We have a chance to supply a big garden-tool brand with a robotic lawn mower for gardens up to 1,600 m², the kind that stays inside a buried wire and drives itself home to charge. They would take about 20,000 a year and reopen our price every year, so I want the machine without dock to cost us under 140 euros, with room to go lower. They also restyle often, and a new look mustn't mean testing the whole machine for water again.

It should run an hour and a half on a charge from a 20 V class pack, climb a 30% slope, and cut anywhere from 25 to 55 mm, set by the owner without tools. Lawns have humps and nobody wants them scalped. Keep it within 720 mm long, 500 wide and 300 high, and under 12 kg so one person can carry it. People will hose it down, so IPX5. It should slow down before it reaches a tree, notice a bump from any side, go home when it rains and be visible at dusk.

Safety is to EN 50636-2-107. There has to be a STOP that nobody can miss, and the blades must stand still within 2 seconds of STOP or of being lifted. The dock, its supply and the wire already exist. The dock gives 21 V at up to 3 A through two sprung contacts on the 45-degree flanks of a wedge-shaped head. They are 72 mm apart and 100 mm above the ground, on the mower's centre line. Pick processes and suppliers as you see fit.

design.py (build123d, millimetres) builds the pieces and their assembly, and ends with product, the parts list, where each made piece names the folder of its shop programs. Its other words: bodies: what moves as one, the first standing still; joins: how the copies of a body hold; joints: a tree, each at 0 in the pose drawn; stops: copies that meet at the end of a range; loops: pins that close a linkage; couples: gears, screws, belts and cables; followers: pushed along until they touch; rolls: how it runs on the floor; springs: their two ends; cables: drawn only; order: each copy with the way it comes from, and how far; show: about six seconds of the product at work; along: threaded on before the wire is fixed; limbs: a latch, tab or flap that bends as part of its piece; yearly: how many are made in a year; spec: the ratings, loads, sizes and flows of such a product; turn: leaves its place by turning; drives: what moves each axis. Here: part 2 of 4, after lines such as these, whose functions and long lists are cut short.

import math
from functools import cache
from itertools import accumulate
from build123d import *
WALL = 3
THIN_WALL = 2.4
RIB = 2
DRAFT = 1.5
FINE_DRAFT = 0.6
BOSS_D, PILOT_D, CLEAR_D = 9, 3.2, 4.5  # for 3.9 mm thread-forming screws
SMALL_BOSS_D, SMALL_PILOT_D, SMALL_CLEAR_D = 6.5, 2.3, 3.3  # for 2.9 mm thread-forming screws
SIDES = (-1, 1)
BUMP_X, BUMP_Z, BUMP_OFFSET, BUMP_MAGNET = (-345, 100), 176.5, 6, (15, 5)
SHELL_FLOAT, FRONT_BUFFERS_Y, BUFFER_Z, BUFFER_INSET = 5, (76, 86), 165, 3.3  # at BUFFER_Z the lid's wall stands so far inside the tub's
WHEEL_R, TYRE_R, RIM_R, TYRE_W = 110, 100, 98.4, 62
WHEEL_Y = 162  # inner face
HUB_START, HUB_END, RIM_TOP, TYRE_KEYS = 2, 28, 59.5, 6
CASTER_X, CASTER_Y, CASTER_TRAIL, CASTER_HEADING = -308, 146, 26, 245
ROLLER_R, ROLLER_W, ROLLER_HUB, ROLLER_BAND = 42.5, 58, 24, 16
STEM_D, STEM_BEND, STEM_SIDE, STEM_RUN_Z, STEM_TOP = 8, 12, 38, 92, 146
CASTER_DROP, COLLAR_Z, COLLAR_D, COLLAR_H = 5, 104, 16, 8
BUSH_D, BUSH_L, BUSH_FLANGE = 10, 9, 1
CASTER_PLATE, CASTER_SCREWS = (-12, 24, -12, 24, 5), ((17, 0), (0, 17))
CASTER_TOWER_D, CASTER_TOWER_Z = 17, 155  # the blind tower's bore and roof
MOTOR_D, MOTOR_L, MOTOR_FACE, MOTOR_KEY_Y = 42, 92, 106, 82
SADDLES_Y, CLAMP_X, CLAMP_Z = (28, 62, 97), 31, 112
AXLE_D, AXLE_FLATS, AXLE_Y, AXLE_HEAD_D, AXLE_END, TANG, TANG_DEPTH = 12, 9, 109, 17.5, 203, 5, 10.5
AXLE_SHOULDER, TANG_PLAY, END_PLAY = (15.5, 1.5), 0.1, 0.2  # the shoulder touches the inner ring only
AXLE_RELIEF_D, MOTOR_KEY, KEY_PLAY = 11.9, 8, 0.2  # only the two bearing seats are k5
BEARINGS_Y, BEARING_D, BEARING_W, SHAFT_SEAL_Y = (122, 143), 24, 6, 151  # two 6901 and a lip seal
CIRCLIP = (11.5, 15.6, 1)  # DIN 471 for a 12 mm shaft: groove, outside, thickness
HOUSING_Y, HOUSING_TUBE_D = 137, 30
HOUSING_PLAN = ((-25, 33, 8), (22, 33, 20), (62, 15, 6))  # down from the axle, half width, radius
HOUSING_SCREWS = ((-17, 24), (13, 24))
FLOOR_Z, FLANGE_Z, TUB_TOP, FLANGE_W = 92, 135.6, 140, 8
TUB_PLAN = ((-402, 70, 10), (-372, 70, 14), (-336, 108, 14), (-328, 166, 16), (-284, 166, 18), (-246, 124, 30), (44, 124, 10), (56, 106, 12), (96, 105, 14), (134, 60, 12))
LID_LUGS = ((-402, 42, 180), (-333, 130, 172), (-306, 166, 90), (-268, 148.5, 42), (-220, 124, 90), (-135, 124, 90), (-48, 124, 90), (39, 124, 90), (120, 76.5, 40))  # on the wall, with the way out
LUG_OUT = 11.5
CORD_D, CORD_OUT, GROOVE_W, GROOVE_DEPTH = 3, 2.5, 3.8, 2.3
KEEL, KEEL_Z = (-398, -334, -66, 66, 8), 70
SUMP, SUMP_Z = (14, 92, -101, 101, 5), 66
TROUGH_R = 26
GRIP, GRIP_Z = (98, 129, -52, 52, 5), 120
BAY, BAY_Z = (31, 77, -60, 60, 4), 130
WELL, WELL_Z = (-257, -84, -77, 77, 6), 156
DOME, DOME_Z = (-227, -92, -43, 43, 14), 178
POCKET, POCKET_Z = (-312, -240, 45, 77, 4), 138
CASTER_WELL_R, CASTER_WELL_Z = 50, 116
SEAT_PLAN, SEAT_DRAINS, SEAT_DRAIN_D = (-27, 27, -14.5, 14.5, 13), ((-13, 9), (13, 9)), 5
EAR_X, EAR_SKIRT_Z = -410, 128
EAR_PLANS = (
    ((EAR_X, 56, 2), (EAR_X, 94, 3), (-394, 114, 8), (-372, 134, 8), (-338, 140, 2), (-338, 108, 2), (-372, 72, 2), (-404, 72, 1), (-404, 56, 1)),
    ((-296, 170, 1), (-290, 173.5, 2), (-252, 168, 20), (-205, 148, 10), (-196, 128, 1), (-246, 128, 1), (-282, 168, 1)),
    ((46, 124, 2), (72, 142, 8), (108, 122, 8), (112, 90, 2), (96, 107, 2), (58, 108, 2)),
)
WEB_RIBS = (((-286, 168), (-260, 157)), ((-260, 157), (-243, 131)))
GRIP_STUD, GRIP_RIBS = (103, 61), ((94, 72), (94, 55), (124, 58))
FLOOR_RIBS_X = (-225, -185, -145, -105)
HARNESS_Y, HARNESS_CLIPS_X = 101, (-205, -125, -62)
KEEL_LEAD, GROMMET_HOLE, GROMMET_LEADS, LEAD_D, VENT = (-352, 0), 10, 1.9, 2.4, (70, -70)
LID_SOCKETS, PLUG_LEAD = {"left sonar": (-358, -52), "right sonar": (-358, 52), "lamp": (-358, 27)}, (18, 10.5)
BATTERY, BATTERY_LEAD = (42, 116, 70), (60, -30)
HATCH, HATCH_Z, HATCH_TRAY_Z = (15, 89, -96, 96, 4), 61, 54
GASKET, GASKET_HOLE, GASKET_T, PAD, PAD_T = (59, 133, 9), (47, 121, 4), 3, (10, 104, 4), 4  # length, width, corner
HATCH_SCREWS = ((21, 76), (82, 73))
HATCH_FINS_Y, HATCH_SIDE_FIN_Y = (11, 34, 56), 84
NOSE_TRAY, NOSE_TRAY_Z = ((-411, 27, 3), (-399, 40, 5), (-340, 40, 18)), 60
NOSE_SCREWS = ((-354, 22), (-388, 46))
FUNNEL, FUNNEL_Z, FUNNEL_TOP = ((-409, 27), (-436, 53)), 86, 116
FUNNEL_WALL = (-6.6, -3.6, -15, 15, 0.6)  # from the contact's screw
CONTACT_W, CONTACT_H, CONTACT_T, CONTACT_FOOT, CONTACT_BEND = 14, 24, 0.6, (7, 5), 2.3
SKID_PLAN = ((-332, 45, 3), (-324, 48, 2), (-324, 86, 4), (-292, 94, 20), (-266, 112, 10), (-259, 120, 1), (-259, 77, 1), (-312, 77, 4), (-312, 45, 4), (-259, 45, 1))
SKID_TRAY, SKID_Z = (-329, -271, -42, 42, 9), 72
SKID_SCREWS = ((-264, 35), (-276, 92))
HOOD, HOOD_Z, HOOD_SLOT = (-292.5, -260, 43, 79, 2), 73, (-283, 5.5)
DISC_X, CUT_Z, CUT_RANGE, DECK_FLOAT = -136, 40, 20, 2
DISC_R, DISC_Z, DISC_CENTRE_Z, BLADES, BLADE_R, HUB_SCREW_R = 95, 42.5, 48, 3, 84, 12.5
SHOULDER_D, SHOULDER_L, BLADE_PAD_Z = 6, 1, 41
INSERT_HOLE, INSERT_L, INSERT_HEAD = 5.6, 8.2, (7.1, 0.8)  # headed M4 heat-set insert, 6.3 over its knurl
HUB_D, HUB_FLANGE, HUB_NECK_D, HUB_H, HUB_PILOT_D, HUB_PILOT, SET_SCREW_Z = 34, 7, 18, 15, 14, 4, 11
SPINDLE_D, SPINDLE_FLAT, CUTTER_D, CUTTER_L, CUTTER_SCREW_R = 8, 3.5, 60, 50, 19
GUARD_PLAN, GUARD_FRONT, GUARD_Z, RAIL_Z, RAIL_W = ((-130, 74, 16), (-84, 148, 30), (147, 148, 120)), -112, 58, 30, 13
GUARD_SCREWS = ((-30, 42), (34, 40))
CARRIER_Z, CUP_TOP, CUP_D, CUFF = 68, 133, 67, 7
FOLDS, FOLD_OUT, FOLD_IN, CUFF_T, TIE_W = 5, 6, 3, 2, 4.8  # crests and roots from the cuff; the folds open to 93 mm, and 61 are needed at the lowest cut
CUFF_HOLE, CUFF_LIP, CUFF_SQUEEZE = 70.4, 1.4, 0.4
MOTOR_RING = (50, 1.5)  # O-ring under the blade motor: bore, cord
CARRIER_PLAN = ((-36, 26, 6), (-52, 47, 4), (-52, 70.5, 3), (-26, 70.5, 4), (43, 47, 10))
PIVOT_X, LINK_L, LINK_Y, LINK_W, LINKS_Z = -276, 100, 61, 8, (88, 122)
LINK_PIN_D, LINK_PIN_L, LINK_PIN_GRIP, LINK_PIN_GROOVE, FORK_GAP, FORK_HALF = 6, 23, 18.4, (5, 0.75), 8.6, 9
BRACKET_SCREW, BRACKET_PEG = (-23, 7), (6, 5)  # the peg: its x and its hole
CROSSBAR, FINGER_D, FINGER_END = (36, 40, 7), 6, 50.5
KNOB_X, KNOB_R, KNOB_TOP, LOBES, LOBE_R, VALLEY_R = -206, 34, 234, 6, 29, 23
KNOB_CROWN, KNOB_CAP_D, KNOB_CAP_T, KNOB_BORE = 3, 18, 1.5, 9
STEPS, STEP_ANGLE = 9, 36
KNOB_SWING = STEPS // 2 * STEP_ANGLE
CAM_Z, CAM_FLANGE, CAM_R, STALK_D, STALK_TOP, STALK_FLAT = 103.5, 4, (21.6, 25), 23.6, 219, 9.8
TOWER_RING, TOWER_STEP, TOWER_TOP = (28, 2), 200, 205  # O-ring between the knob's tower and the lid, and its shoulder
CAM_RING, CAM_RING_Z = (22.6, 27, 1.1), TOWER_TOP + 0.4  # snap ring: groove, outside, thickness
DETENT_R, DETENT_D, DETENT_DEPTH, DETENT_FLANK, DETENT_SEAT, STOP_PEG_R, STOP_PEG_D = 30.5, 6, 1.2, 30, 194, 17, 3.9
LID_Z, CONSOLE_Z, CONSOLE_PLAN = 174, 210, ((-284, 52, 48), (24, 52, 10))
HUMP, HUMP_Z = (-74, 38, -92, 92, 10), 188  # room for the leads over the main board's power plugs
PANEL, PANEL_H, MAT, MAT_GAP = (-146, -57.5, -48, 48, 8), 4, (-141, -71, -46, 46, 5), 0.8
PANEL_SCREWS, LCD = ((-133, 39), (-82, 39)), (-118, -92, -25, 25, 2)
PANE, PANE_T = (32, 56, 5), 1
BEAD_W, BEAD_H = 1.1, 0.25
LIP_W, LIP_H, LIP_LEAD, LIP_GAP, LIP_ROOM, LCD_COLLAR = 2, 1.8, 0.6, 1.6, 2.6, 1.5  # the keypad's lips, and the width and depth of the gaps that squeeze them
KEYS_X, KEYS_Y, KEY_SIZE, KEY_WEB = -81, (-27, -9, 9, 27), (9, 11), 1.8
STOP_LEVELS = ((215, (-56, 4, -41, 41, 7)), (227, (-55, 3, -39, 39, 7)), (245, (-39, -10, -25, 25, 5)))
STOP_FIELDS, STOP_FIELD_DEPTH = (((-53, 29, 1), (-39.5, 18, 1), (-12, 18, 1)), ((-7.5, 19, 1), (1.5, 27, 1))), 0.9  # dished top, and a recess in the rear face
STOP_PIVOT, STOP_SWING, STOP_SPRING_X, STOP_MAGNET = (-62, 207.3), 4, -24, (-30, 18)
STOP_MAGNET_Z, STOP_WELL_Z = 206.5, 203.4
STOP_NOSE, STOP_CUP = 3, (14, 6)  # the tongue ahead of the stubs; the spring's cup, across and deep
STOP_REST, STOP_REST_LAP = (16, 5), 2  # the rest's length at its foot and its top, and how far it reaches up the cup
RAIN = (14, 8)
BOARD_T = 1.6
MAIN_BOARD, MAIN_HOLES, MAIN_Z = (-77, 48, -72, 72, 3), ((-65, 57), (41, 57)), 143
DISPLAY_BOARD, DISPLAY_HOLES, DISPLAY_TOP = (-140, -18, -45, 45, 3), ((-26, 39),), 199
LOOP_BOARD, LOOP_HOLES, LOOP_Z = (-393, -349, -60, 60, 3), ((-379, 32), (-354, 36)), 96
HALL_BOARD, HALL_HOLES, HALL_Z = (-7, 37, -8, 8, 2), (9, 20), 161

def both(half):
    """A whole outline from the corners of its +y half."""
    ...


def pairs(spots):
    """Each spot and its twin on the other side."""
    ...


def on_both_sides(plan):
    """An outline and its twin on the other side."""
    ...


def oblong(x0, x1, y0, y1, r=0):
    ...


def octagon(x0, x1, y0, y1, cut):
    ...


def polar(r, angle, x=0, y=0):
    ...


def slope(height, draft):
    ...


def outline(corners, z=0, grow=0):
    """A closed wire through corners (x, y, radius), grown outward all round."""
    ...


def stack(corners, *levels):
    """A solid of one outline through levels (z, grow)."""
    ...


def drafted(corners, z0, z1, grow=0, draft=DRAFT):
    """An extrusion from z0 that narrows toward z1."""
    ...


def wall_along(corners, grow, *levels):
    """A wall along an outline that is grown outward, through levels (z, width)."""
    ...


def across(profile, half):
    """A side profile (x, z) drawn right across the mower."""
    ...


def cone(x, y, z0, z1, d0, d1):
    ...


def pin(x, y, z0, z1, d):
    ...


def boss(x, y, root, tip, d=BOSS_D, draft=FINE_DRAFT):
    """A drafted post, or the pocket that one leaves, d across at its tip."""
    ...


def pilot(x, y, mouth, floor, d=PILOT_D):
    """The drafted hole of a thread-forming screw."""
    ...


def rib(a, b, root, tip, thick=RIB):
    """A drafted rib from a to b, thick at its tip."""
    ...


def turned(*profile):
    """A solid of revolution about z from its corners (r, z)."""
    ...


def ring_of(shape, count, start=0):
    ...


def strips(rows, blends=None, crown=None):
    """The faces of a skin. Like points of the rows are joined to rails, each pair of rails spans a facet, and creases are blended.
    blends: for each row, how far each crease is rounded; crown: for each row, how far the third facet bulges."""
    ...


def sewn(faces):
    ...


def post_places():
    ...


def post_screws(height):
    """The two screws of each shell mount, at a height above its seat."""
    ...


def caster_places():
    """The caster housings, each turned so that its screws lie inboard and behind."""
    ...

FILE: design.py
def caster_screws(z):
    return [tuple((place * Pos(x, y, z)).position) for place in caster_places() for x, y in CASTER_SCREWS]


def make_caster_housing():
    """It holds the stem's two bushes, and is screwed from below into a blind tower, so that the stem stays outside the sealed tub."""
    under, top = CASTER_WELL_Z - WALL, STEM_TOP - CASTER_DROP - BUSH_FLANGE
    with BuildPart() as housing:
        add([drafted(oblong(*CASTER_PLATE), CASTER_WELL_Z, under), boss(0, 0, CASTER_WELL_Z, top - 1, CASTER_TOWER_D + 0.1), cone(0, 0, top - 1, top, CASTER_TOWER_D + 0.1, CASTER_TOWER_D - 1.4)])
        add(pin(0, 0, under, top, BUSH_D), mode=Mode.SUBTRACT)
        with Locations(*((x, y, CASTER_WELL_Z) for x, y in CASTER_SCREWS)):
            Hole(CLEAR_D / 2, WALL)
    return housing.part


def make_roller_half():
    """Half a caster roller, with the weld at z = 0, a raised band beside it, and a seat for a bush."""
    half, face, band = ROLLER_W / 2, ROLLER_HUB - BUSH_FLANGE, ROLLER_BAND / 2
    with BuildPart() as roller:
        with BuildSketch(Plane.XZ) as section:
            Polygon((0, 0), (ROLLER_R, 0), (ROLLER_R - 0.1, band), (ROLLER_R - 0.6, band + 0.4), (ROLLER_R - 2, half), (19, half), (15, face), (0, face), align=None)
            fillet(section.vertices().sort_by_distance((ROLLER_R, half, 0))[0], 13)
        revolve(axis=Axis.Z)
        with BuildSketch(Plane.XZ) as hollow:
            Polygon((7.7, 0), (ROLLER_R - WALL, 0), (ROLLER_R - WALL - 1.8, half - WALL), (20.6, half - WALL), (16.6, face - WALL), (8, face - WALL), align=None)
            fillet(hollow.vertices().sort_by_distance((ROLLER_R, half, 0))[0], 10)
        room = revolve(axis=Axis.Z, mode=Mode.PRIVATE)
        add(room - ring_of(rib((5, 0), (ROLLER_R, 0), half, 1, 1.4), 6), mode=Mode.SUBTRACT)
        add([boss(0, 0, 0, face - BUSH_L, BUSH_D), pin(0, 0, face - BUSH_L, face, BUSH_D)], mode=Mode.SUBTRACT)
    return roller.part


# ================================================================ Wheel drives; z points outward and x down


def axle_steps():
    """From the axle's inner end to: its head's shoulder, the circlip, the flats, the thread's shoulder, the outer end."""
    return [y - AXLE_Y for y in (BEARINGS_Y[0], BEARINGS_Y[1] + BEARING_W + END_PLAY, WHEEL_Y + HUB_START, WHEEL_Y + HUB_END - 0.2, AXLE_END)]


def axle_relief():
    """From the axle's inner end to both ends of the relief between the bearing seats."""
    return BEARINGS_Y[0] + BEARING_W - AXLE_Y, BEARINGS_Y[1] - AXLE_Y


def make_axle():
    """Its slotted head takes the gearmotor's tang."""
    r, low, (head, groove, seat, shoulder, end) = AXLE_D / 2, AXLE_RELIEF_D / 2, axle_steps()
    with BuildPart() as axle:
        with BuildSketch(Plane.XZ):
            start, stop = axle_relief()
            clip = (r, start), (low, start + 0.5), (low, stop - 0.5), (r, stop), (r, groove), (CIRCLIP[0] / 2, groove), (CIRCLIP[0] / 2, groove + 1.1), (low, groove + 1.1)
            thread = (low, shoulder - 0.5), (low - 0.5, shoulder), (3.1, shoulder), (3.1, shoulder + 2), (4, shoulder + 2), (4, end - 0.8), (3.2, end)  # M8
            step = [(d / 2, head - back) for d, back in ((AXLE_HEAD_D, AXLE_SHOULDER[1]), AXLE_SHOULDER, (AXLE_SHOULDER[0], 0), (AXLE_D, 0))]
            Polygon((0, 0), (AXLE_HEAD_D / 2 - 0.5, 0), (AXLE_HEAD_D / 2, 0.5), *step, *clip, *thread, (0, end), align=None)
        revolve(axis=Axis.Z)
        with Locations(*((side * (AXLE_FLATS / 2 + 2), 0, seat) for side in SIDES)):
            Box(4, 2 * AXLE_D, end, align=(Align.CENTER, Align.CENTER, Align.MIN), mode=Mode.SUBTRACT)
        Box(TANG + TANG_PLAY, 2 * AXLE_HEAD_D, 2 * TANG_DEPTH, mode=Mode.SUBTRACT)
    return axle.part


def make_axle_housing():
    """Its plate lies on the tub's bosses at z = 0; the tail of the plate is a skid."""
    inner, outer = (y - HOUSING_Y for y in BEARINGS_Y)
    r, end = BEARING_D / 2 - 0.04, SHAFT_SEAL_Y + 6 - HOUSING_Y
    with BuildPart() as housing:
        add(stack(both(HOUSING_PLAN), (-11.5, 0), (1.5, -0.4), (WALL, -1.6)))
        add(drafted(both(HOUSING_PLAN), -11.5, 0, -2.2), mode=Mode.SUBTRACT)
        add([cone(0, 0, 0, inner - 1, HOUSING_TUBE_D, HOUSING_TUBE_D - 0.4), boss(0, 0, WALL, end, HOUSING_TUBE_D)])
        add([rib((x, -27), (x, 27), 0, -9) for x in (26,)] + [rib((26, 0), (60, 0), 0, -9)])
        bore = (r + 0.6, inner - 1), (r, inner - 0.4), (r, inner + BEARING_W), (r - 1.3, inner + BEARING_W), (r - 1.5, outer), (r, outer), (r, outer + BEARING_W), (r + 0.08, end - 0.6), (r + 0.6, end)
        add(turned((0, inner - 1), *bore, (0, end)), mode=Mode.SUBTRACT)
        with Locations(*((x, y, WALL) for x, y in pairs(HOUSING_SCREWS))):
            Hole(CLEAR_D / 2, WALL)
    return housing.part


def make_motor_clamp():
    """A strap over the gearbox, which floats in it by its tolerance; the window takes the gearbox's key. Its origin is on the motor's axis."""
    foot, r, key = CLAMP_Z - WHEEL_R, MOTOR_D / 2, (MOTOR_KEY + KEY_PLAY) / 2
    with BuildPart() as clamp:
        with BuildSketch(Plane.XZ):
            Circle(r + WALL)
            with Locations((0, foot + WALL / 2)):
                Rectangle(2 * CLAMP_X + 14, WALL)
            Circle(r, mode=Mode.SUBTRACT)
        extrude(amount=14, both=True)
        add(drafted(oblong(-CLAMP_X - 6, CLAMP_X + 6, -12, 12, 4), foot, r + 5), mode=Mode.INTERSECT)
        add([drafted(oblong(-key, key, -key - 0.3, key + 0.3), r - 2, r + 4, 0, -FINE_DRAFT), *(pin(side * CLAMP_X, 0, foot, foot + WALL, CLEAR_D) for side in SIDES)], mode=Mode.SUBTRACT)
    return clamp.part


# ================================================================ Chassis


def lid_screws():
    """Each screw of the lid, and the spot on the wall that its lug stands out from."""
    lugs = [((x, side * y), side * heading) for x, y, heading in LID_LUGS for side in SIDES] + [((TUB_PLAN[-1][0], 0), 0)]
    return [(polar(LUG_OUT, heading, *spot), spot, heading) for spot, heading in lugs]


def lid_flange(z0, z1):
    lugs = [Pos(*spot) * Rot(0, 0, heading) * drafted(oblong(3, LUG_OUT + 5.5, -5.6, 5.6, 4.5), z0, z1) for _, spot, heading in lid_screws()]
    return drafted(both(TUB_PLAN), z0, z1, FLANGE_W).fuse(*lugs)


def drive_frame(side):
    """A wheel drive's frame: z runs outward along the axle from the middle of the mower, x down."""
    return Plane((0, 0, WHEEL_R), x_dir=(0, 0, -1), z_dir=(0, side, 0)).location


def tub_form(wall=0):
    """The tub's floor pan with keel, battery sump and motor trough; with wall, the room inside it."""
    top = TUB_TOP + bool(wall)
    trough = Plane.XZ * pin(0, WHEEL_R, -130, 130, 2 * (TROUGH_R - wall)) & stack(both(TUB_PLAN), (TUB_TOP, -wall), (80, -wall - slope(TUB_TOP - 80, DRAFT)))
    sunk = [drafted(oblong(*plan), FLOOR_Z + wall + 1, z + wall, -wall) for plan, z in ((KEEL, KEEL_Z), (SUMP, SUMP_Z))]
    return drafted(both(TUB_PLAN), top, FLOOR_Z + wall, slope(top - TUB_TOP, DRAFT) - wall).fuse(trough, *sunk)


def tub_wells(wall=0):
    """The hollows in the underside: deck well, link pockets, battery bay, carrying grip, caster wells; with wall, their backs."""
    x0, x1, y0, y1, r = POCKET
    plans = [(WELL, FLOOR_Z, WELL_Z), (DOME, WELL_Z, DOME_Z), (POCKET, FLOOR_Z, POCKET_Z), ((x0, x1, -y1, -y0, r), FLOOR_Z, POCKET_Z), (BAY, SUMP_Z, BAY_Z), (GRIP, FLOOR_Z, GRIP_Z)]
    wells = [drafted(oblong(*plan), z0, z1 + wall, wall) for plan, z0, z1 in plans]
    return wells + [boss(CASTER_X, side * CASTER_Y, FLOOR_Z, CASTER_WELL_Z + wall, 2 * (CASTER_WELL_R + wall), 3) for side in SIDES]


def make_tub():
    floor = FLOOR_Z + WALL
    casters, seat = pairs([(CASTER_X, CASTER_Y)]), oblong(*SEAT_PLAN)
    # Blind bosses that take screws from below: place and the face that they open in
    blind = pairs([*((x, y, KEEL_Z) for x, y in NOSE_SCREWS), *((x, y, FLOOR_Z) for x, y in SKID_SCREWS), *((x, y, SUMP_Z) for x, y in HATCH_SCREWS)])
    blind += pairs([(PIVOT_X + BRACKET_SCREW[0], LINK_Y + end * BRACKET_SCREW[1], POCKET_Z) for end in SIDES]) + caster_screws(CASTER_WELL_Z)
    # Posts that take screws from above: place, foot, top, boss, pilot
    posts = [(x, MOTOR_KEY_Y, SUMP_Z if x > 0 else FLOOR_Z, CLAMP_Z, BOSS_D, PILOT_D) for x in (-CLAMP_X, CLAMP_X)]
    posts += [(x, y, BAY_Z if x > 0 else FLOOR_Z, MAIN_Z, SMALL_BOSS_D + 1, SMALL_PILOT_D) for x, y in MAIN_HOLES]
    posts = pairs(posts + [(x, y, KEEL_Z, LOOP_Z, SMALL_BOSS_D, SMALL_PILOT_D) for x, y in LOOP_HOLES])
    with BuildPart() as room:
        add(tub_form(WALL))
        add([rib((-25, side * y), (25, side * y), SUMP_Z, WHEEL_R - 5, THIN_WALL) for y in SADDLES_Y for side in SIDES], mode=Mode.SUBTRACT)
        add([rib((x, side * WELL[3]), (x, side * 126), FLOOR_Z, floor + 8) for x in FLOOR_RIBS_X for side in SIDES], mode=Mode.SUBTRACT)
    with BuildPart() as tub:
        add([tub_form(), lid_flange(TUB_TOP, FLANGE_Z)])
        add([boss(x, y, FLANGE_Z, TUB_TOP - 16) for (x, y), _, _ in lid_screws()] + [rib(screw, polar(-2, heading, *spot), FLANGE_Z, TUB_TOP - 14) for screw, spot, heading in lid_screws()])
        # Ears with oval seats for the shell posts; the front ones have a skirt that the shell's buffers meet, and webs brace the caster wells
        ears = [drafted(plan, TUB_TOP, TUB_TOP - WALL) for ear in EAR_PLANS for plan in on_both_sides(ear)]
        add(ears + [place * drafted(seat, TUB_TOP - place.position.Z, -14, 0, FINE_DRAFT) for place in post_places()])
        skirts = [((EAR_X + 1.7, 60), (EAR_X + 1.7, 91)), *(((EAR_X + 1.7, y), (-392, y + 9 * (y > 80))) for y in FRONT_BUFFERS_Y), *WEB_RIBS]
        add([rib((xa, side * ya), (xb, side * yb), TUB_TOP - 1, EAR_SKIRT_Z) for (xa, ya), (xb, yb) in skirts for side in SIDES])
        # A ribbed stud on each side of the grip
        for side in SIDES:
            stud = GRIP_STUD[0], side * GRIP_STUD[1]
            add([boss(*stud, floor, FLOOR_Z - 3, SMALL_BOSS_D), *(rib(stud, (x, side * y), floor, FLOOR_Z - 2, 1.6) for x, y in GRIP_RIBS)])
        # A tube and four bosses on each side carry the axle housing
        mounts = [boss(0, 0, 121, HOUSING_Y, HOUSING_TUBE_D + 9), *(boss(x, y, 121.5, HOUSING_Y) for x, y in pairs(HOUSING_SCREWS))]
        add([drive_frame(side) * mount for side in SIDES for mount in mounts])
        add([rib((SUMP[0] + 26, side * (SUMP[3] - 2.4)), (SUMP[1] - 10, side * (SUMP[3] - 2.4)), SUMP_Z, 44, 1.8) for side in SIDES])
        add(room.part, mode=Mode.SUBTRACT)
        # What stands on the floor
        add([back & drafted(both(TUB_PLAN), 190, SUMP_Z, slope(50, DRAFT) - 1.5) for back in tub_wells(WALL)])
        standing = [boss(x, y, z + 1, z + 15) for x, y, z in blind] + [boss(x, y, foot + 1, top, d) for x, y, foot, top, d, _ in posts]
        standing += [boss(x, y, CASTER_WELL_Z + 1, CASTER_TOWER_Z + THIN_WALL, CASTER_TOWER_D + 2 * THIN_WALL) for x, y in casters]
        standing += [boss(KNOB_X, 0, DOME_Z + 1, TOWER_STEP, TOWER_RING[0] + 2.6), boss(KNOB_X, 0, TOWER_STEP, TOWER_TOP, TOWER_RING[0] - 0.1)]
        standing += [rib(polar(10, a, x, y), polar(16, a, x, y), CASTER_WELL_Z + 1, CASTER_WELL_Z + 14) for x, y in casters for a in (0, -math.copysign(90, y), 180)]
        standing += [rib((x - 3, side * (HARNESS_Y + gap)), (x + 3, side * (HARNESS_Y + gap)), floor - 1, floor + 22) for x in HARNESS_CLIPS_X for side in SIDES for gap in (-6, 6)]
        add(standing)
        add(tub_wells(), mode=Mode.SUBTRACT)
        # A pointed peg finds each link bracket
        peg_x, peg_d = PIVOT_X + BRACKET_PEG[0], BRACKET_PEG[1] - 0.2
        add([shape for x, y in pairs([(peg_x, LINK_Y)]) for shape in (pin(x, y, POCKET_Z + 1, POCKET_Z - WALL, peg_d), cone(x, y, POCKET_Z - WALL, POCKET_Z - 2 * WALL, peg_d, 2))])
        # Seats for the gearmotors and shell posts, and the groove for the lid's seal
        seats = [Plane.XZ * pin(0, WHEEL_R, -MOTOR_FACE, MOTOR_FACE, MOTOR_D)]
        seats += [place * drafted(seat, z0, z1, -2.6, FINE_DRAFT) for place in post_places() for z0, z1 in ((TUB_TOP - place.position.Z, 0), (-14, -WALL))]
        groove = [stack(both(TUB_PLAN), (TUB_TOP, CORD_OUT + way * GROOVE_W / 2), (TUB_TOP - GROOVE_DEPTH, CORD_OUT + way * (GROOVE_W / 2 - 0.1))) for way in SIDES]
        add(seats + [groove[1] - groove[0]], mode=Mode.SUBTRACT)
        # Under each seat two screw bosses, a pad and crossing ribs
        under = [boss(0, 0, 1 - WALL, -WALL - 1.5, 10), *(rib((x, -13), (x, 13), 1 - WALL, -9, 1.4) for x in (-8, 8)), *(rib((end * 15, 0), (end * 25.5, 0), 1 - WALL, -9, 1.4) for end in SIDES)]
        add([boss(x, y, z + 1, z - 9, BOSS_D - 1) for x, y, z in post_screws(-WALL)] + [place * shape for place in post_places() for shape in under])
        holes = [pilot(x, y, TUB_TOP, TUB_TOP - 16) for (x, y), _, _ in lid_screws()] + [pilot(x, y, z, z - 12) for x, y, z in post_screws(0)]
        holes += [pilot(x, y, z, z + 12.5) for x, y, z in blind] + [pilot(x, y, top, max(top - 22, foot + WALL) if top - foot < 30 else top - 13, d) for x, y, foot, top, _, d in posts]
        holes += [boss(x, y, foot, top - 15.5, d - 4.4) for x, y, foot, top, d, _ in posts if top - foot >= 30]
        holes += [boss(x, y, CASTER_WELL_Z, CASTER_TOWER_Z, CASTER_TOWER_D) for x, y in casters]
        holes += [pin(*KEEL_LEAD, KEEL_Z, KEEL_Z + WALL, GROMMET_HOLE), pin(*BATTERY_LEAD, BAY_Z, BAY_Z + WALL, 12.3), pin(DISC_X, 0, DOME_Z, DOME_Z + WALL, CUFF_HOLE)]
        holes += [boss(KNOB_X, 0, DOME_Z, TOWER_TOP, STALK_D + 0.6)]
        # Rain that runs into a post's seat drains through its floor
        holes += [place * pin(x, y, -WALL, 0, SEAT_DRAIN_D) for place in post_places() for x, y in pairs(SEAT_DRAINS)]
        ports = [cone(0, 0, HOUSING_Y, 119, HOUSING_TUBE_D + 0.3, HOUSING_TUBE_D - 0.1), pin(0, 0, HOUSING_Y - 1.5, HOUSING_Y, HOUSING_TUBE_D + 5.2)]
        ports += [pilot(x, y, HOUSING_Y, HOUSING_Y - 12.5) for x, y in pairs(HOUSING_SCREWS)]
        add(holes + [drive_frame(side) * port for side in SIDES for port in ports], mode=Mode.SUBTRACT)
    return tub.part


def hall_places():
    """Two lift sensors over the casters, and two bump sensors that lie aslant of the shell's magnets:
    a bump from ahead or behind raises one field and lowers the other, one from the side raises or lowers both."""
    spots = [(CASTER_X, side * CASTER_Y, -side * 90) for side in SIDES] + [(x + end * BUMP_OFFSET, BUMP_OFFSET, heading) for x, end, heading in zip(BUMP_X, SIDES, (180, 90))]
    return [Pos(x, y, HALL_Z + BOARD_T) * Rot(0, 0, heading) * Rot(180, 0, 0) for x, y, heading in spots]


def hall_screws():
    return [tuple((place * Pos(x, 0, BOARD_T)).position) for place in hall_places() for x in HALL_HOLES]


def stop_pocket(wall=0):
    """The recess in the console in which the STOP key's tongue and stubs rock."""
    x, z = STOP_PIVOT
    return [drafted(oblong(x - STOP_NOSE - 1, x + 12, -19, 19, 1), CONSOLE_Z - wall / 2, z - 4.6 - wall, wall), drafted(oblong(x - 2.8, x + 2.8, -26.5, 26.5, 0.6), CONSOLE_Z - wall / 2, z - 2.6 - wall, wall)]


def stop_rest():
    """The rib under the STOP key that the spring's cup leans on, far above the stubs, so that their play hardly moves the magnet."""
    cup_d, cup_h = STOP_CUP
    face, top = STOP_SPRING_X - cup_d / 2 - slope(STOP_REST_LAP, DRAFT), STOP_LEVELS[-1][0] - THIN_WALL - cup_h + STOP_REST_LAP
    sections = [outline(oblong(face - length, face, -RIB / 2, RIB / 2), z, slope(top - z, FINE_DRAFT)) for length, z in zip(STOP_REST, (CONSOLE_Z - 1, top))]
    return Solid.make_loft(sections, ruled=True)

def make_lid():
    under, roof, plan = CONSOLE_Z - WALL, LID_Z - WALL, both(TUB_PLAN)
    detent = (KNOB_X - DETENT_R, 0)
    with BuildPart() as lid:
        add([lid_flange(TUB_TOP, TUB_TOP + WALL), stack(plan, (TUB_TOP + 1, -2.6), (LID_Z - 2, -3.6), (LID_Z, -5.6)), stack(plan, (TUB_TOP, -3.3), (TUB_TOP - 4, -3.9))])
        add([stack(both(CONSOLE_PLAN), (LID_Z - 1, 5), (CONSOLE_Z - 1.5, 1.5), (CONSOLE_Z, 0)), stack(oblong(*HUMP), (LID_Z - 1, 0), (HUMP_Z - 1.5, -1), (HUMP_Z, -2.5))])
        add(stack(oblong(*HUMP), (roof - 1, -2.8), (HUMP_Z - WALL, -3.9)), mode=Mode.SUBTRACT)
        add([stack(plan, (TUB_TOP - 4, -5.5), (roof - 1, -6.6), (roof, -7.6)), stack(both(CONSOLE_PLAN), (roof - 1, 2.3), (under, -1.4))], mode=Mode.SUBTRACT)
        # Underneath: well for the detent, back of the key's recess, posts for the boards, collar for the tower's O-ring, well for the key's magnet
        hanging = [boss(*detent, under + 1, DETENT_SEAT - THIN_WALL, DETENT_D + 5), *stop_pocket(THIN_WALL)]
        hanging += [boss(x, y, under + 1, DISPLAY_TOP, 11) for x, y in pairs(PANEL_SCREWS)] + [boss(x, y, under + 1, DISPLAY_TOP, SMALL_BOSS_D) for x, y in pairs(DISPLAY_HOLES)]
        bore, mouth = TOWER_RING[0] / 2 + 0.75 * TOWER_RING[1], TOWER_STEP - 3
        hanging += [Pos(KNOB_X, 0) * turned((bore - 0.08, under + 1), (bore + 0.02, mouth + 1.5), (bore + 0.9, mouth), (bore + 2.2, mouth), (bore + 2.35, under + 1)), boss(*STOP_MAGNET, under + 1, STOP_WELL_Z - 2, 17)]
        add(hanging + [boss(x, y, roof + 1, z + BOARD_T, SMALL_BOSS_D) for x, y, z in hall_screws()])
        add(stop_pocket(), mode=Mode.SUBTRACT)
        # Groove for the keypad's outer lip, and its back
        add(wall_along(oblong(*MAT), -LIP_W / 2, (under + 1, 3 * LIP_GAP), (CONSOLE_Z - LIP_ROOM - RIB, 3 * LIP_GAP - 0.2)))
        add(wall_along(oblong(*MAT), -LIP_W / 2, (CONSOLE_Z, LIP_GAP), (CONSOLE_Z - LIP_ROOM, LIP_GAP - 2 * slope(LIP_ROOM, FINE_DRAFT))), mode=Mode.SUBTRACT)
        # On top: the dial's rim, the knob's two stops with the web that braces them, the key's rest and the peg for its spring
        stop = KNOB_SWING + math.degrees(math.asin((STOP_PEG_D + WALL) / 2 / STOP_PEG_R))
        pegs = [boss(*polar(STOP_PEG_R, side * stop, KNOB_X), CONSOLE_Z - 1, CONSOLE_Z + 6, STOP_PEG_D) for side in SIDES]
        pegs += [rib(polar(STOP_PEG_R, side * stop, KNOB_X), polar(STOP_PEG_R, 180, KNOB_X), CONSOLE_Z - 1, CONSOLE_Z + 5.5) for side in SIDES] + [boss(*polar(STOP_PEG_R, 180, KNOB_X), CONSOLE_Z - 1, CONSOLE_Z + 6, STOP_PEG_D)]
        pegs += [Pos(KNOB_X, 0, CONSOLE_Z) * turned((44, 0), (47, 0), (46.4, 1), (44.6, 1)), boss(STOP_SPRING_X, 0, CONSOLE_Z - 1, CONSOLE_Z + 9, 7.6), boss(*STOP_MAGNET, CONSOLE_Z - 1, CONSOLE_Z + 2.5, 17)]
        add(pegs + [stop_rest()])
        ticks = [Pos(KNOB_X, 0) * Rot(0, 0, (k - STEPS // 2) * STEP_ANGLE) * drafted(oblong(KNOB_R + 2, KNOB_R + 8, -0.7, 0.7), CONSOLE_Z, CONSOLE_Z - 0.6, 0, 10) for k in range(STEPS)]
        holes = [pin(x, y, TUB_TOP, TUB_TOP + WALL, CLEAR_D) for (x, y), _, _ in lid_screws()]
        holes += [pin(KNOB_X, 0, under, CONSOLE_Z, STALK_D + 0.6), boss(*detent, CONSOLE_Z, DETENT_SEAT, DETENT_D + 0.15), boss(STOP_SPRING_X, 0, under, CONSOLE_Z + 7, 3.6)]
        holes += [boss(*STOP_MAGNET, CONSOLE_Z + 2.5, STOP_WELL_Z, 13), drafted(oblong(*LCD), CONSOLE_Z, under, LCD_COLLAR + LIP_GAP, FINE_DRAFT), *(drafted(key_plan(y, KEY_WEB), CONSOLE_Z, under) for y in KEYS_Y), *(pin(x, y, under, CONSOLE_Z, 3.2) for x, y in pairs([RAIN]))]
        holes += [boss(x, y, CONSOLE_Z, DISPLAY_TOP, SMALL_BOSS_D + 0.3) for x, y in pairs(PANEL_SCREWS)] + [pilot(x, y, DISPLAY_TOP, under + 0.6, SMALL_PILOT_D) for x, y in pairs(DISPLAY_HOLES)]
        holes += [pilot(x, y, z + BOARD_T, roof + 0.5, SMALL_PILOT_D) for x, y, z in hall_screws()]
        add(ticks + holes + [pin(x, y, roof, LID_Z, 8.2) for x, y in LID_SOCKETS.values()] + [pin(*VENT, roof, LID_Z, 5)], mode=Mode.SUBTRACT)
    return lid.part


def make_battery_hatch():
    top = HATCH_Z + WALL
    with BuildPart() as hatch:
        add([drafted(oblong(*HATCH), top, HATCH_Z), stack(oblong(*BAY), (HATCH_Z + 1, 6), (HATCH_TRAY_Z + 1.5, 3), (HATCH_TRAY_Z, 1))])
        add([boss(x, y, top - 1, SUMP_Z, BOSS_D - 1) for x, y in pairs(HATCH_SCREWS)])
        # Comb fins keep the grass parted, and a foot from the blades
        fins = [rib((50, side * y), (BAY[1] + 2, side * y), HATCH_TRAY_Z + 2, HATCH_TRAY_Z - 8, 2.2) for y in HATCH_FINS_Y for side in SIDES]
        add(fins + [rib((37, side * HATCH_SIDE_FIN_Y), (76, side * HATCH_SIDE_FIN_Y), HATCH_Z + 1, 43, 2.2) for side in SIDES])
        add([drafted(oblong(*BAY), top, HATCH_TRAY_Z + WALL, 0.3, 4), *(pin(x, y, HATCH_Z, SUMP_Z, CLEAR_D) for x, y in pairs(HATCH_SCREWS))], mode=Mode.SUBTRACT)
    return hatch.part


def make_hatch_gasket():
    """3 mm foam, squeezed to 2."""
    with BuildPart() as gasket:
        with BuildSketch():
            RectangleRounded(*GASKET)
            RectangleRounded(*GASKET_HOLE, mode=Mode.SUBTRACT)
        extrude(amount=GASKET_T)
    return gasket.part


def make_battery_pad():
    """4 mm foam, squeezed to 3."""
    with BuildPart() as pad:
        with BuildSketch():
            RectangleRounded(*PAD)
        extrude(amount=PAD_T)
    return pad.part


def contact_places():
    """Each contact's screw, on top of a buttress behind the funnel's wall; x points away from the funnel."""
    (x0, y0), (x1, y1) = FUNNEL
    heading = math.degrees(math.atan2(y1 - y0, x1 - x0)) - 90
    x, y = polar(-FUNNEL_WALL[1] - 0.5, heading, (x0 + x1) / 2 + 1, (y0 + y1) / 2 - 1)
    return [Pos(x, side * y, FUNNEL_TOP) * Rot(0, 0, side * heading) for side in SIDES]


def make_charging_nose():
    """A tray under the keel hides the charging leads; ahead of it a funnel takes the dock's head."""
    (x0, y0), (x1, y1) = FUNNEL
    floor, back, side_gap = FUNNEL_Z - FUNNEL_TOP, CONTACT_T - CONTACT_FOOT[0], CONTACT_W / 2 + 0.15
    with BuildPart() as nose:
        add(drafted(both(NOSE_TRAY), FUNNEL_Z, NOSE_TRAY_Z))
        add(drafted(oblong(-395, -381, -NOSE_SCREWS[1][1] - 6, NOSE_SCREWS[1][1] + 6, 6), KEEL_Z, KEEL_Z - WALL))
        add(drafted(both([(x1, y1, 1), (x0, y0, 1)]), FUNNEL_Z, FUNNEL_Z - WALL))
        add(drafted(both(NOSE_TRAY), FUNNEL_Z, NOSE_TRAY_Z + THIN_WALL, -THIN_WALL), mode=Mode.SUBTRACT)
        add(across(((KEEL[0] - 2, KEEL_Z), (-330, KEEL_Z), (-330, 90), (KEEL[0] - 4, 90)), 60), mode=Mode.SUBTRACT)
        # Each wall has a buttress for the contact's screw, and a bed in which the contact lies nearly flush
        wall = [drafted(oblong(*FUNNEL_WALL), floor, 0, slope(floor, FINE_DRAFT), FINE_DRAFT), boss(0, 0, floor, 0, SMALL_BOSS_D + 1.5), drafted(oblong(-8, 5, -5.5, 5.5, 4), floor, floor - WALL)]
        bed = stack(oblong(-12, back, -side_gap, side_gap), (CONTACT_T - CONTACT_H - 0.3, 0), (-CONTACT_BEND, 0.22), (0, CONTACT_BEND))
        add([place * shape for place in contact_places() for shape in wall] + [boss(x, y, NOSE_TRAY_Z + 1, KEEL_Z, 13) for x, y in pairs(NOSE_SCREWS[:1])])
        holes = [pin(x, y, KEEL_Z - WALL, KEEL_Z, CLEAR_D) for x, y in pairs(NOSE_SCREWS)] + [boss(x, y, NOSE_TRAY_Z, KEEL_Z - WALL, 8.6) for x, y in pairs(NOSE_SCREWS[:1])]
        add(holes + [place * shape for place in contact_places() for shape in (bed, pilot(0, 0, 0, -12, SMALL_PILOT_D), boss(0, 0, floor - WALL, -12, 4))], mode=Mode.SUBTRACT)
    return nose.part


def make_charging_contact():
    """An angle of bronze that hangs over the funnel's wall, and on which the dock's sprung contact slides; its origin is at its screw."""
    inward, outward = CONTACT_FOOT
    with BuildPart() as contact:
        with BuildSketch(Plane.XZ) as side:
            Polygon((outward, 0), (outward, CONTACT_T), (CONTACT_T - inward, CONTACT_T), (CONTACT_T - inward, CONTACT_H), (-inward, CONTACT_H), (-inward, 0), align=None)
            fillet(side.vertices().sort_by_distance((CONTACT_T - inward, CONTACT_T, 0))[0], CONTACT_BEND)
            fillet(side.vertices().sort_by_distance((-inward, 0, 0))[0], CONTACT_BEND + CONTACT_T)
        extrude(amount=CONTACT_W / 2, both=True)
        Hole(SMALL_CLEAR_D / 2)
    return contact.part


def hood_rooms():
    """The insides of the two hoods over the links' front eyes; they are open behind."""
    x0, x1, y0, y1, r = HOOD
    return [drafted(plan, FLOOR_Z, HOOD_Z + THIN_WALL, -THIN_WALL) for plan in on_both_sides(oblong(x0, x1 + 8, y0, y1, r))]


def make_link_cover():
    end, half = HOOD_SLOT
    with BuildPart() as cover:
        add([drafted(both(SKID_PLAN), FLOOR_Z, FLOOR_Z - WALL), stack(oblong(*SKID_TRAY), (FLOOR_Z - 1, 0), (SKID_Z + 2, -0.8), (SKID_Z, -2.8))])
        add([drafted(plan, FLOOR_Z, HOOD_Z) for plan in on_both_sides(oblong(*HOOD))])
        add(stack(oblong(*SKID_TRAY), (FLOOR_Z, -THIN_WALL), (SKID_Z + 3.4, -3.2), (SKID_Z + THIN_WALL, -4.2)), mode=Mode.SUBTRACT)
        add(hood_rooms() + [drafted(plan, HOOD_Z, HOOD_Z + THIN_WALL) for plan in on_both_sides(oblong(end, HOOD[1] + 4, LINK_Y - half, LINK_Y + half, 1))], mode=Mode.SUBTRACT)
        with Locations(*((x, y, FLOOR_Z) for x, y in pairs(SKID_SCREWS))):
            Hole(CLEAR_D / 2, WALL)
    return cover.part


# ================================================================ Console


def key_plan(y, grow=0):
    return oblong(KEYS_X - KEY_SIZE[0] / 2 - grow, KEYS_X + KEY_SIZE[0] / 2 + grow, y - KEY_SIZE[1] / 2 - grow, y + KEY_SIZE[1] / 2 + grow, 2.5 + grow)


def make_console_panel():
    """It frames the keypad and the window, and shuts the STOP key's stubs in."""
    top, under, foot = CONSOLE_Z + PANEL_H, CONSOLE_Z + MAT_GAP, CONSOLE_Z - WALL
    with BuildPart() as panel:
        add(stack(oblong(*PANEL), (CONSOLE_Z, 0), (top - 1, -0.08), (top, -1.1)))
        add(drafted(oblong(*MAT), CONSOLE_Z, under, 0.5), mode=Mode.SUBTRACT)
        # Collar that squeezes the keypad's inner lip against the lid, with its lead-in
        add(stack(oblong(*LCD), (under, LCD_COLLAR), (foot + 1, LCD_COLLAR - slope(under - foot - 1, FINE_DRAFT)), (foot, LCD_COLLAR - LIP_LEAD)))
        add([drafted(oblong(*LCD), top, top - 1, 3.2), drafted(oblong(*LCD), top - 1, foot)], mode=Mode.SUBTRACT)
        add([drafted(key_plan(y, 0.5), under, top) for y in KEYS_Y], mode=Mode.SUBTRACT)
        add([boss(x, y, under, DISPLAY_TOP + 0.3, SMALL_BOSS_D - 0.2) for x, y in pairs(PANEL_SCREWS)])
        add([pilot(x, y, DISPLAY_TOP, under + 0.6, SMALL_PILOT_D) for x, y in pairs(PANEL_SCREWS)], mode=Mode.SUBTRACT)
    return panel.part


def make_keypad():
    """Lips round its edge and round the display are squeezed sideways, so they seal however the panel bows; the screws squeeze the beads round their posts.
    Each key sinks on its web onto a switch."""
    top, crest, tip, inner_lip = CONSOLE_Z + MAT_GAP, CONSOLE_Z + MAT_GAP + BEAD_H, CONSOLE_Z - LIP_H, LCD_COLLAR + LIP_GAP / 2
    lip = (CONSOLE_Z, LIP_W), (tip + LIP_LEAD, LIP_W - 2 * slope(LIP_H - LIP_LEAD, FINE_DRAFT)), (tip, LIP_W - 2 * LIP_LEAD)
    with BuildPart() as mat:
        add(drafted(oblong(*MAT), CONSOLE_Z, top))
        add([wall_along(oblong(*MAT), -LIP_W / 2, *lip), wall_along(oblong(*LCD), inner_lip, *lip), *(boss(x, y, top, crest, SMALL_BOSS_D + 0.3 + 2 * BEAD_W) for x, y in pairs(PANEL_SCREWS))])
        add([drafted(key_plan(y), top, CONSOLE_Z + PANEL_H + 1.2) for y in KEYS_Y] + [boss(KEYS_X, y, CONSOLE_Z, DISPLAY_TOP + 5.3, 4) for y in KEYS_Y])
        add([drafted(oblong(*LCD), CONSOLE_Z, CONSOLE_Z + 2, inner_lip - LIP_W / 2), *(pin(x, y, CONSOLE_Z, CONSOLE_Z + 2, SMALL_BOSS_D + 0.3) for x, y in pairs(PANEL_SCREWS))], mode=Mode.SUBTRACT)
    return mat.part


def make_display_window():
    with BuildPart() as pane:
        with BuildSketch():
            RectangleRounded(*PANE)
        extrude(amount=PANE_T)
    return pane.part


def make_stop_key():
    x, z = STOP_PIVOT
    (rim, (front, *_)), _, (top, _) = STOP_LEVELS
    roof, (cup_d, cup_h) = top - THIN_WALL, STOP_CUP
    neck = (front, rim), (front - 0.3, z), (front - 0.2, z - 2.5), (front + 2.1, z - 2.5), (front + THIN_WALL, rim)
    body = Solid.make_loft([outline(octagon(*plan), height) for height, plan in STOP_LEVELS], ruled=True)
    with BuildPart() as key:
        add(body)
        add([drafted(both(plan), top + 1, STOP_LEVELS[1][0]) - Pos(0, 0, -STOP_FIELD_DEPTH) * body for plan in STOP_FIELDS], mode=Mode.SUBTRACT)
        add(Solid.make_loft([outline(octagon(*plan), height - drop, -grow) for (height, plan), drop, grow in zip(STOP_LEVELS, (0, 0.8, THIN_WALL), (2.4, 2.4, 1))], ruled=True), mode=Mode.SUBTRACT)
        # Neck, tongue and stubs of the pivot
        add([across(neck, 18.5), stack(oblong(x - STOP_NOSE, x + 7, -18.3, 18.3, 0.6), (z - 2.5, -0.1), (z, 0), (z + 1.5, -0.1))])
        add(Plane.XZ * pin(x, z, -26, 26, 5))
        add([boss(STOP_SPRING_X, 0, roof + 1, roof - cup_h, cup_d, DRAFT), boss(*STOP_MAGNET, roof + 1, STOP_MAGNET_Z, 11.3, 1)])
        add([boss(STOP_SPRING_X, 0, roof - cup_h, roof, 10.4, DRAFT), boss(*STOP_MAGNET, STOP_MAGNET_Z, STOP_MAGNET_Z + 3, 8.15, 1), boss(*STOP_MAGNET, STOP_MAGNET_Z + 3, roof, 5.8, 1)], mode=Mode.SUBTRACT)
    return key.part


def knob_plan():
    return [(*polar(r, k * 360 / LOBES + a), 2.6) for k in range(LOBES) for r, a in ((LOBE_R, -13), (LOBE_R, 13), (VALLEY_R, 22), (VALLEY_R, 38))]


def detent_z():
    """Centre of the detent ball when it lies in a notch."""
    return CONSOLE_Z + 0.1 + DETENT_DEPTH - DETENT_D / 2


def make_knob():
    """Its screw goes in from above, under a cap. The ball rides out of a notch on a shallow cone."""
    foot, top = CONSOLE_Z + 0.1, KNOB_TOP - KNOB_CAP_T
    roof, seat = top - THIN_WALL, STALK_TOP + WALL
    crown = turned((0, foot - 5), (LOBE_R + 1, foot - 5), (LOBE_R + 1, top - KNOB_CROWN), (KNOB_CAP_D / 2 + 2, top), (0, top))
    flank = math.radians(DETENT_FLANK)
    apex = detent_z() + DETENT_D / 2 / math.cos(flank) + 0.02
    notch = cone(DETENT_R, 0, foot, apex - 0.3, 2 * (apex - foot) / math.tan(flank), 0.6 / math.tan(flank))
    with BuildPart() as knob:
        add([turned((0, foot), (KNOB_R, foot), (KNOB_R - 0.06, foot + 3), (KNOB_R - 1.4, foot + 4), (0, foot + 4)), drafted(knob_plan(), foot + 1, top + 1) & crown])
        # A raised pointer on one lobe
        add(drafted([(11.5, -3.5, 0.8), (25, -1.6, 0.8), (25, 1.6, 0.8), (11.5, 3.5, 0.8)], top - KNOB_CROWN, top + 0.3, 0, 10))
        add(drafted(knob_plan(), foot, top, -2.2) & Pos(0, 0, -THIN_WALL) * crown, mode=Mode.SUBTRACT)
        add([boss(0, 0, roof + 1, foot, STALK_D + 4.2, 1), rib((13, 0), (LOBE_R - 2.4, 0), roof + 1, foot, WALL) & Pos(0, 0, -1) * crown])
        add(boss(0, 0, foot, roof, STALK_D - 0.2) & drafted(oblong(-20, STALK_FLAT + 0.2, -20, 20), foot, roof, 0, FINE_DRAFT), mode=Mode.SUBTRACT)
        add(boss(0, 0, roof + 1, STALK_TOP, KNOB_BORE + 4))
        add([pin(0, 0, top - 3, top, KNOB_BORE), cone(0, 0, top - 3, seat, KNOB_BORE, KNOB_BORE - 0.4), pin(0, 0, STALK_TOP, seat, CLEAR_D)], mode=Mode.SUBTRACT)
        add([Rot(0, 0, 180 - KNOB_SWING + k * STEP_ANGLE) * notch for k in range(STEPS)], mode=Mode.SUBTRACT)
    return knob.part


def make_knob_cap():
    """It lies on the knob at z = 0, and is pressed into the screw's bore, which it seals."""
    r, top = KNOB_BORE / 2 + 0.2, KNOB_CAP_D / 2
    return revolved((0, KNOB_CAP_T), (top - 0.8, KNOB_CAP_T), (top - 0.03, KNOB_CAP_T / 2), (top, 0), (r, 0), (r, -3), (r - 0.5, -4.5), (r - 1.3, -4.5), (r - 1.4, 0), (0, 0))


def make_height_cam():
    """A hollow stalk with a ramp of less than one turn round its foot; the upper link's finger rests on the ramp.
    It goes in after the deck, the links' fingers passing the gate in its flange, and a ring keeps it in the tub when the knob is off."""
    reach, base = KNOB_SWING + 16, CAM_Z + CAM_FLANGE
    rows = []
    for angle in range(-reach, reach + 1, 10):
        tilt = math.asin(CUT_RANGE / LINK_L) * angle / KNOB_SWING
        inner, outer = (LINKS_Z[1] + (KNOB_X - r - PIVOT_X) * math.tan(tilt) - (FINGER_D / 2 + 0.05) / math.cos(tilt) for r in CAM_R)
        lean = slope(inner - base, FINE_DRAFT)
        corners = (CAM_R[0], base), (CAM_R[0] + lean, inner), (CAM_R[1] - lean, outer), (CAM_R[1], base)
        back = Vector(*polar(angle / reach, 90 + angle))  # the ramp's ends are drafted too
        rows.append([Vector(*polar(r, 180 + angle), height) + back * slope(height - base, 1) for r, height in (*corners, corners[0])])
    ramp = sewn(strips(rows) + [Face(Wire.make_polygon(row[:-1])) for row in (rows[0], rows[-1])])
    r, shoulder = STALK_D / 2, DOME_Z - 0.4
    with BuildPart() as cam:
        with BuildSketch(Plane.XZ):
            outside = (CAM_R[1] + 1, CAM_Z), (CAM_R[1] + 0.9, base), (r + 3, base), (r + 2.1, shoulder), (r + 0.4, shoulder), (r - 0.13, STALK_TOP - 0.8), (r - 0.9, STALK_TOP)
            inside = (PILOT_D / 2 + 0.03, STALK_TOP), (PILOT_D / 2 - 0.1, STALK_TOP - 12), (3.9, STALK_TOP - 12), (4, STALK_TOP - WALL), (r - 4.2, STALK_TOP - WALL), (r - 3.7, shoulder - 1), (r - 0.9, shoulder - 5), (r + 0.1, CAM_Z)
            Polygon(*outside, *inside, align=None)
        revolve(axis=Axis.Z)
        add(ramp)
        add(drafted(oblong(STALK_FLAT - 0.1, 20, -12, 12), STALK_TOP, CONSOLE_Z - 0.5, 0, FINE_DRAFT), mode=Mode.SUBTRACT)
        groove = Pos(0, 0, CAM_RING_Z - 0.05) * tube(STALK_D + 2, CAM_RING[0], CAM_RING[2] + 0.2)
        add([groove, drafted(oblong(17, 30, -5.5, 5.5, 2), base, CAM_Z)], mode=Mode.SUBTRACT)
        with Locations((0, 0, base)), PolarLocations(18.2, 3, 60):
            Hole(1.5, CAM_FLANGE)  # drains
    return cam.part


# ================================================================ Deck; x is measured from the disc's axis


def fork(x0, x1, root, tip):
    """The two cheeks that hold a link's eye, drafted from their root; y is measured from the link's middle."""
    return [drafted(oblong(x0, x1, *sorted((side * FORK_GAP / 2, side * FORK_HALF)), 0.8), root, tip, 0, FINE_DRAFT) for side in SIDES]


def make_motor_carrier():
    floor, eye = CARRIER_Z + WALL, PIVOT_X + LINK_L - DISC_X
    top = LINKS_Z[1] + 9
    with BuildPart() as carrier:
        add([drafted(both(CARRIER_PLAN), CARRIER_Z, floor), boss(0, 0, floor, CUP_TOP - 1, CUP_D), cone(0, 0, CUP_TOP - 1, CUP_TOP, CUP_D, CUP_D - 1.6)])
        for side in SIDES:
            add([Pos(0, side * LINK_Y) * cheek for cheek in fork(eye - 10, eye + 12, floor, top)])
            add([rib((eye + 10, side * (LINK_Y + 6)), (eye + 10, side * (LINK_Y - 6)), floor, top - 2), rib((eye + 10, side * (LINK_Y - 6.5)), (-16, side * 28), floor, CUP_TOP - 14)])
        add([rib(polar(CUTTER_D / 2 + 1, a), polar(CUP_D / 2 + CUFF_T + 1.5, a), floor, CUP_TOP - CUFF) for a in (-90, 0, 90)])  # the bellows' cuff and its tie sit on these
        add([boss(x, y, z, tip) for x, y in pairs(GUARD_SCREWS) for z, tip in ((CARRIER_Z, GUARD_Z + WALL), (floor, floor + 5))])
        add(boss(0, 0, CUP_TOP, floor, CUTTER_D + 1), mode=Mode.SUBTRACT)
        groove = pin(0, 0, floor - 1.1, floor, sum(MOTOR_RING) + 2.1) - pin(0, 0, floor - 1.1, floor, sum(MOTOR_RING) - 2.1)
        holes = [groove, pin(0, 0, CARRIER_Z, floor, 22.2), *ring_of(pin(CUTTER_SCREW_R, 0, CARRIER_Z, floor, CLEAR_D), 4, 45)]
        holes += [pilot(x, y, GUARD_Z + WALL, floor + 5) for x, y in pairs(GUARD_SCREWS)]
        add(holes + [Plane.XZ * pin(eye, z, side * (LINK_Y - 10), side * (LINK_Y + 10), LINK_PIN_D + 0.1) for z in LINKS_Z for side in SIDES], mode=Mode.SUBTRACT)
    return carrier.part


def make_deck_link():
    """An H of cross section, with its front eyes on the origin and a finger for the height cam."""

    def bar(plan, half):
        return stack(plan, (-half, -slope(half, DRAFT)), (0, 0), (half, -slope(half, DRAFT)))

    with BuildPart() as link:
        for side in SIDES:
            y = side * LINK_Y
            add([bar(oblong(3, LINK_L - 3, y - 1.8, y + 1.8), 6), bar(oblong(4, LINK_L - 4, y - 3.6, y + 3.6), 1.5)])
            add([Plane.XZ * pin(x, 0, -y - LINK_W / 2, -y + LINK_W / 2, 14) for x in (0, LINK_L)])
        front, back, half = CROSSBAR
        add([bar(oblong(front - 9, front + 1, -LINK_Y, LINK_Y), 1.4), bar(oblong(front, back, -LINK_Y - 1, LINK_Y + 1), half), Plane.YZ * pin(0, 0, back - 1, FINGER_END, FINGER_D)])
        add(rib((back - 1, 0), (FINGER_END - 1, 0), 0, half, 2.6) & across(((front, 0), (front, half - 0.2), (back, half - 0.2), (FINGER_END, 2), (FINGER_END, 0)), 5))
        add([Plane.XZ * pin(x, 0, -80, 80, LINK_PIN_D + 0.2) for x in (0, LINK_L)], mode=Mode.SUBTRACT)
    return link.part


def make_link_bracket():
    """Its origin lies under the links' front eyes."""
    under, foot = POCKET_Z - WALL, LINKS_Z[0] - 10
    with BuildPart() as bracket:
        add([drafted(oblong(-32, 15, -13, 13, 3), POCKET_Z, under), *fork(-12, 14, under, foot), rib((-10, -6), (-10, 6), under, foot, THIN_WALL)])
        # Ribs carry a knock on the deck from the fork to the screws
        add([rib((-31, 0), (-10, 0), under, under - 12, THIN_WALL), *(rib((-29, side * 11.9), (-3, side * 11.9), under, under - 6, 1.6) for side in SIDES)])
        add([Plane.XZ * pin(0, z, -10, 10, LINK_PIN_D + 0.1) for z in LINKS_Z], mode=Mode.SUBTRACT)
        with Locations(*((x, y, POCKET_Z) for x, y in pairs([BRACKET_SCREW]))):
            Hole(CLEAR_D / 2, WALL)
        with Locations((BRACKET_PEG[0], 0, POCKET_Z)):
            Hole(BRACKET_PEG[1] / 2, WALL)
    return bracket.part


def link_pin_outline(*groove):
    r = LINK_PIN_D / 2
    return [(0, 2), (4.6, 2), (5, 1.6), (5, 0), (r, 0), *groove, (r, 0.6 - LINK_PIN_L), (r - 0.6, -LINK_PIN_L), (0, -LINK_PIN_L)]


def make_link_pin():
    """Its head bears at z = 0; the groove takes a DIN 6799 clip of size 5."""
    r, (d, width), z = LINK_PIN_D / 2, LINK_PIN_GROOVE, -LINK_PIN_GRIP
    with BuildPart() as link_pin:
        with BuildSketch(Plane.XZ):
            Polygon(*link_pin_outline((r, z), (d / 2, z), (d / 2, z - width), (r, z - width)), align=None)
        revolve(axis=Axis.Z)
    return link_pin.part


def bellows_line():
    """The inside of the bellows (r, z), from the lower cuff to the upper; all flanks have one slope, and so one wall."""
    r, start, end = CUP_D / 2 - 0.2, CUP_TOP + 0.5, DOME_Z - 4
    radii = [r, *[r + FOLD_OUT, r - FOLD_IN] * (FOLDS - 1), r + FOLD_OUT, r]
    runs = [0, *accumulate(abs(b - a) for a, b in zip(radii, radii[1:]))]
    folds = [(radius, start + (end - start) * run / runs[-1]) for radius, run in zip(radii, runs)]
    return [(r, CUP_TOP - CUFF), *folds, (r, DOME_Z + WALL + CUFF_T)]


def make_bellows():
    """Soft enough for the deck to sink by its own weight. The lower cuff is tied on the motor's cup before the deck goes in;
    the upper one is drawn through the well's roof from above."""
    inside = bellows_line()
    (r, top), roof = inside[-1], DOME_Z + WALL
    lip = (r + CUFF_T, top), (r + CUFF_T + CUFF_LIP, roof + 0.6), (r + CUFF_T + CUFF_LIP, roof), (r + CUFF_T, roof)
    with BuildPart() as bellows:
        with BuildSketch(Plane.XZ):
            Polygon(*inside, *lip, *((r + CUFF_T, z) for r, z in reversed(inside[:-1])), align=None)
        revolve(axis=Axis.Z)
    return bellows.part


def make_bellows_ring():
    """Pushed in from above, it squeezes the upper cuff against the hole by a fifth; its flange lies on the cuff at z = 0."""
    r, roof = CUFF_HOLE / 2 - CUFF_T + CUFF_SQUEEZE, -CUFF_T - WALL
    return revolved((r - 1.2, RIB), (r + 4, RIB), (r + 4.05, 0), (r + 0.06, 0), (r, roof), (r - 1, roof - 2.5), (r - 2, roof - 2.5), (r - 1.9, 1))


def make_guard():
    plan, top, step = both(GUARD_PLAN), GUARD_Z + WALL, 65
    rail = [(top, 0), (RAIL_Z + 5, -0.6), (RAIL_Z + 1.5, -2), (RAIL_Z, -4.5)]
    groove = [(top + 1, -2.4), (RAIL_Z + 6, -3), (RAIL_Z + 2.8, -5.5)]
    inward = lambda levels: [(z, -RAIL_W - grow) for z, grow in levels]
    behind = lambda x, z0, z1: across(((x, z0), (160, z0), (160, z1), (x - 3, z1)), 160)
    with BuildPart() as guard:
        # A plate with a hollow rail round its sides and back
        add(stack(plan, *rail))
        hollow = (stack(plan, *groove) - stack(plan, *inward(groove))) & across(((-93, 30), (160, 30), (160, top + 2), (-107, top + 2)), 160)
        add([stack(plan, *inward([(GUARD_Z, 0), *rail[1:]])), hollow], mode=Mode.SUBTRACT)
        add(across(((-140, 23), (-93, 23), (GUARD_FRONT + 4, GUARD_Z), (GUARD_FRONT, GUARD_Z), (GUARD_FRONT - 0.1, top + 1), (-140, top + 1)), 160), mode=Mode.SUBTRACT)
        # The back steps down, and two windows clear the motor troughs
        add(drafted(plan, GUARD_Z + 1, GUARD_Z - 4, 1.2 - RAIL_W) & behind(step, GUARD_Z - 4, GUARD_Z + 1))
        add(drafted(plan, top + 1, top - 4, -RAIL_W - 1) & behind(step + 3, top - 4, top + 1), mode=Mode.SUBTRACT)
        add([drafted(oblong(101, 150, *sorted((side * 30, side * 100)), 4), top, GUARD_Z - 5) & drafted(plan, top + 1, GUARD_Z - 6, -RAIL_W - 3) for side in SIDES], mode=Mode.SUBTRACT)
        # A collar makes a labyrinth round the hub; ribs stiffen the plate
        add([boss(0, 0, top, top + 3, HUB_D + 7), *(rib(polar(72, a), polar(122, a), top, top + 1.6, 3) for a in (75, 105, -75, -105))])
        add([boss(0, 0, GUARD_Z, top + 3, HUB_D + 2), *(pin(x, y, GUARD_Z, top, CLEAR_D) for x, y in pairs(GUARD_SCREWS))], mode=Mode.SUBTRACT)
    return guard.part


def make_blade_disc():
    with BuildPart() as disc:
        with BuildSketch(Plane.XZ):
            under = (HUB_PILOT_D / 2 + 0.05, DISC_CENTRE_Z), (22, DISC_CENTRE_Z), (26, DISC_CENTRE_Z - 2), (67, DISC_Z), (DISC_R, DISC_Z)
            Polygon(*under, *((r, z + WALL) for r, z in reversed(under)), align=None)
        revolve(axis=Axis.Z)
        # Over each blade a pad inside a bow and two pairs of deflector ribs, above them a boss for the insert, which stands 0.1 proud of the pad
        root, tip = DISC_Z + 1, BLADE_PAD_Z + 0.4
        seat = [boss(BLADE_R, 0, root, BLADE_PAD_Z + 0.1, 16, 10), boss(BLADE_R, 0, root, BLADE_PAD_Z + INSERT_L, 12.6)]
        seat += [(boss(108, 0, root, tip, 75.4, 5) - boss(108, 0, tip, root, 72.2, 5)) & pin(0, 0, tip, root, 2 * DISC_R - 2)]
        seat += [rib((x0, side * 10), (x1, side * y1), root, tip + 0.2, 1.2) for x0, x1, y1 in ((79, 76, 35), (86, 83, 22)) for side in SIDES]
        for part in seat:
            add(ring_of(part, BLADES, 180))
        add(ring_of(pin(BLADE_R, 0, BLADE_PAD_Z, BLADE_PAD_Z + INSERT_L, INSERT_HOLE), BLADES, 180), mode=Mode.SUBTRACT)
        with Locations((0, 0, DISC_CENTRE_Z + WALL)), PolarLocations(HUB_SCREW_R, BLADES, 30):
            Hole(CLEAR_D / 2, WALL)
    return disc.part
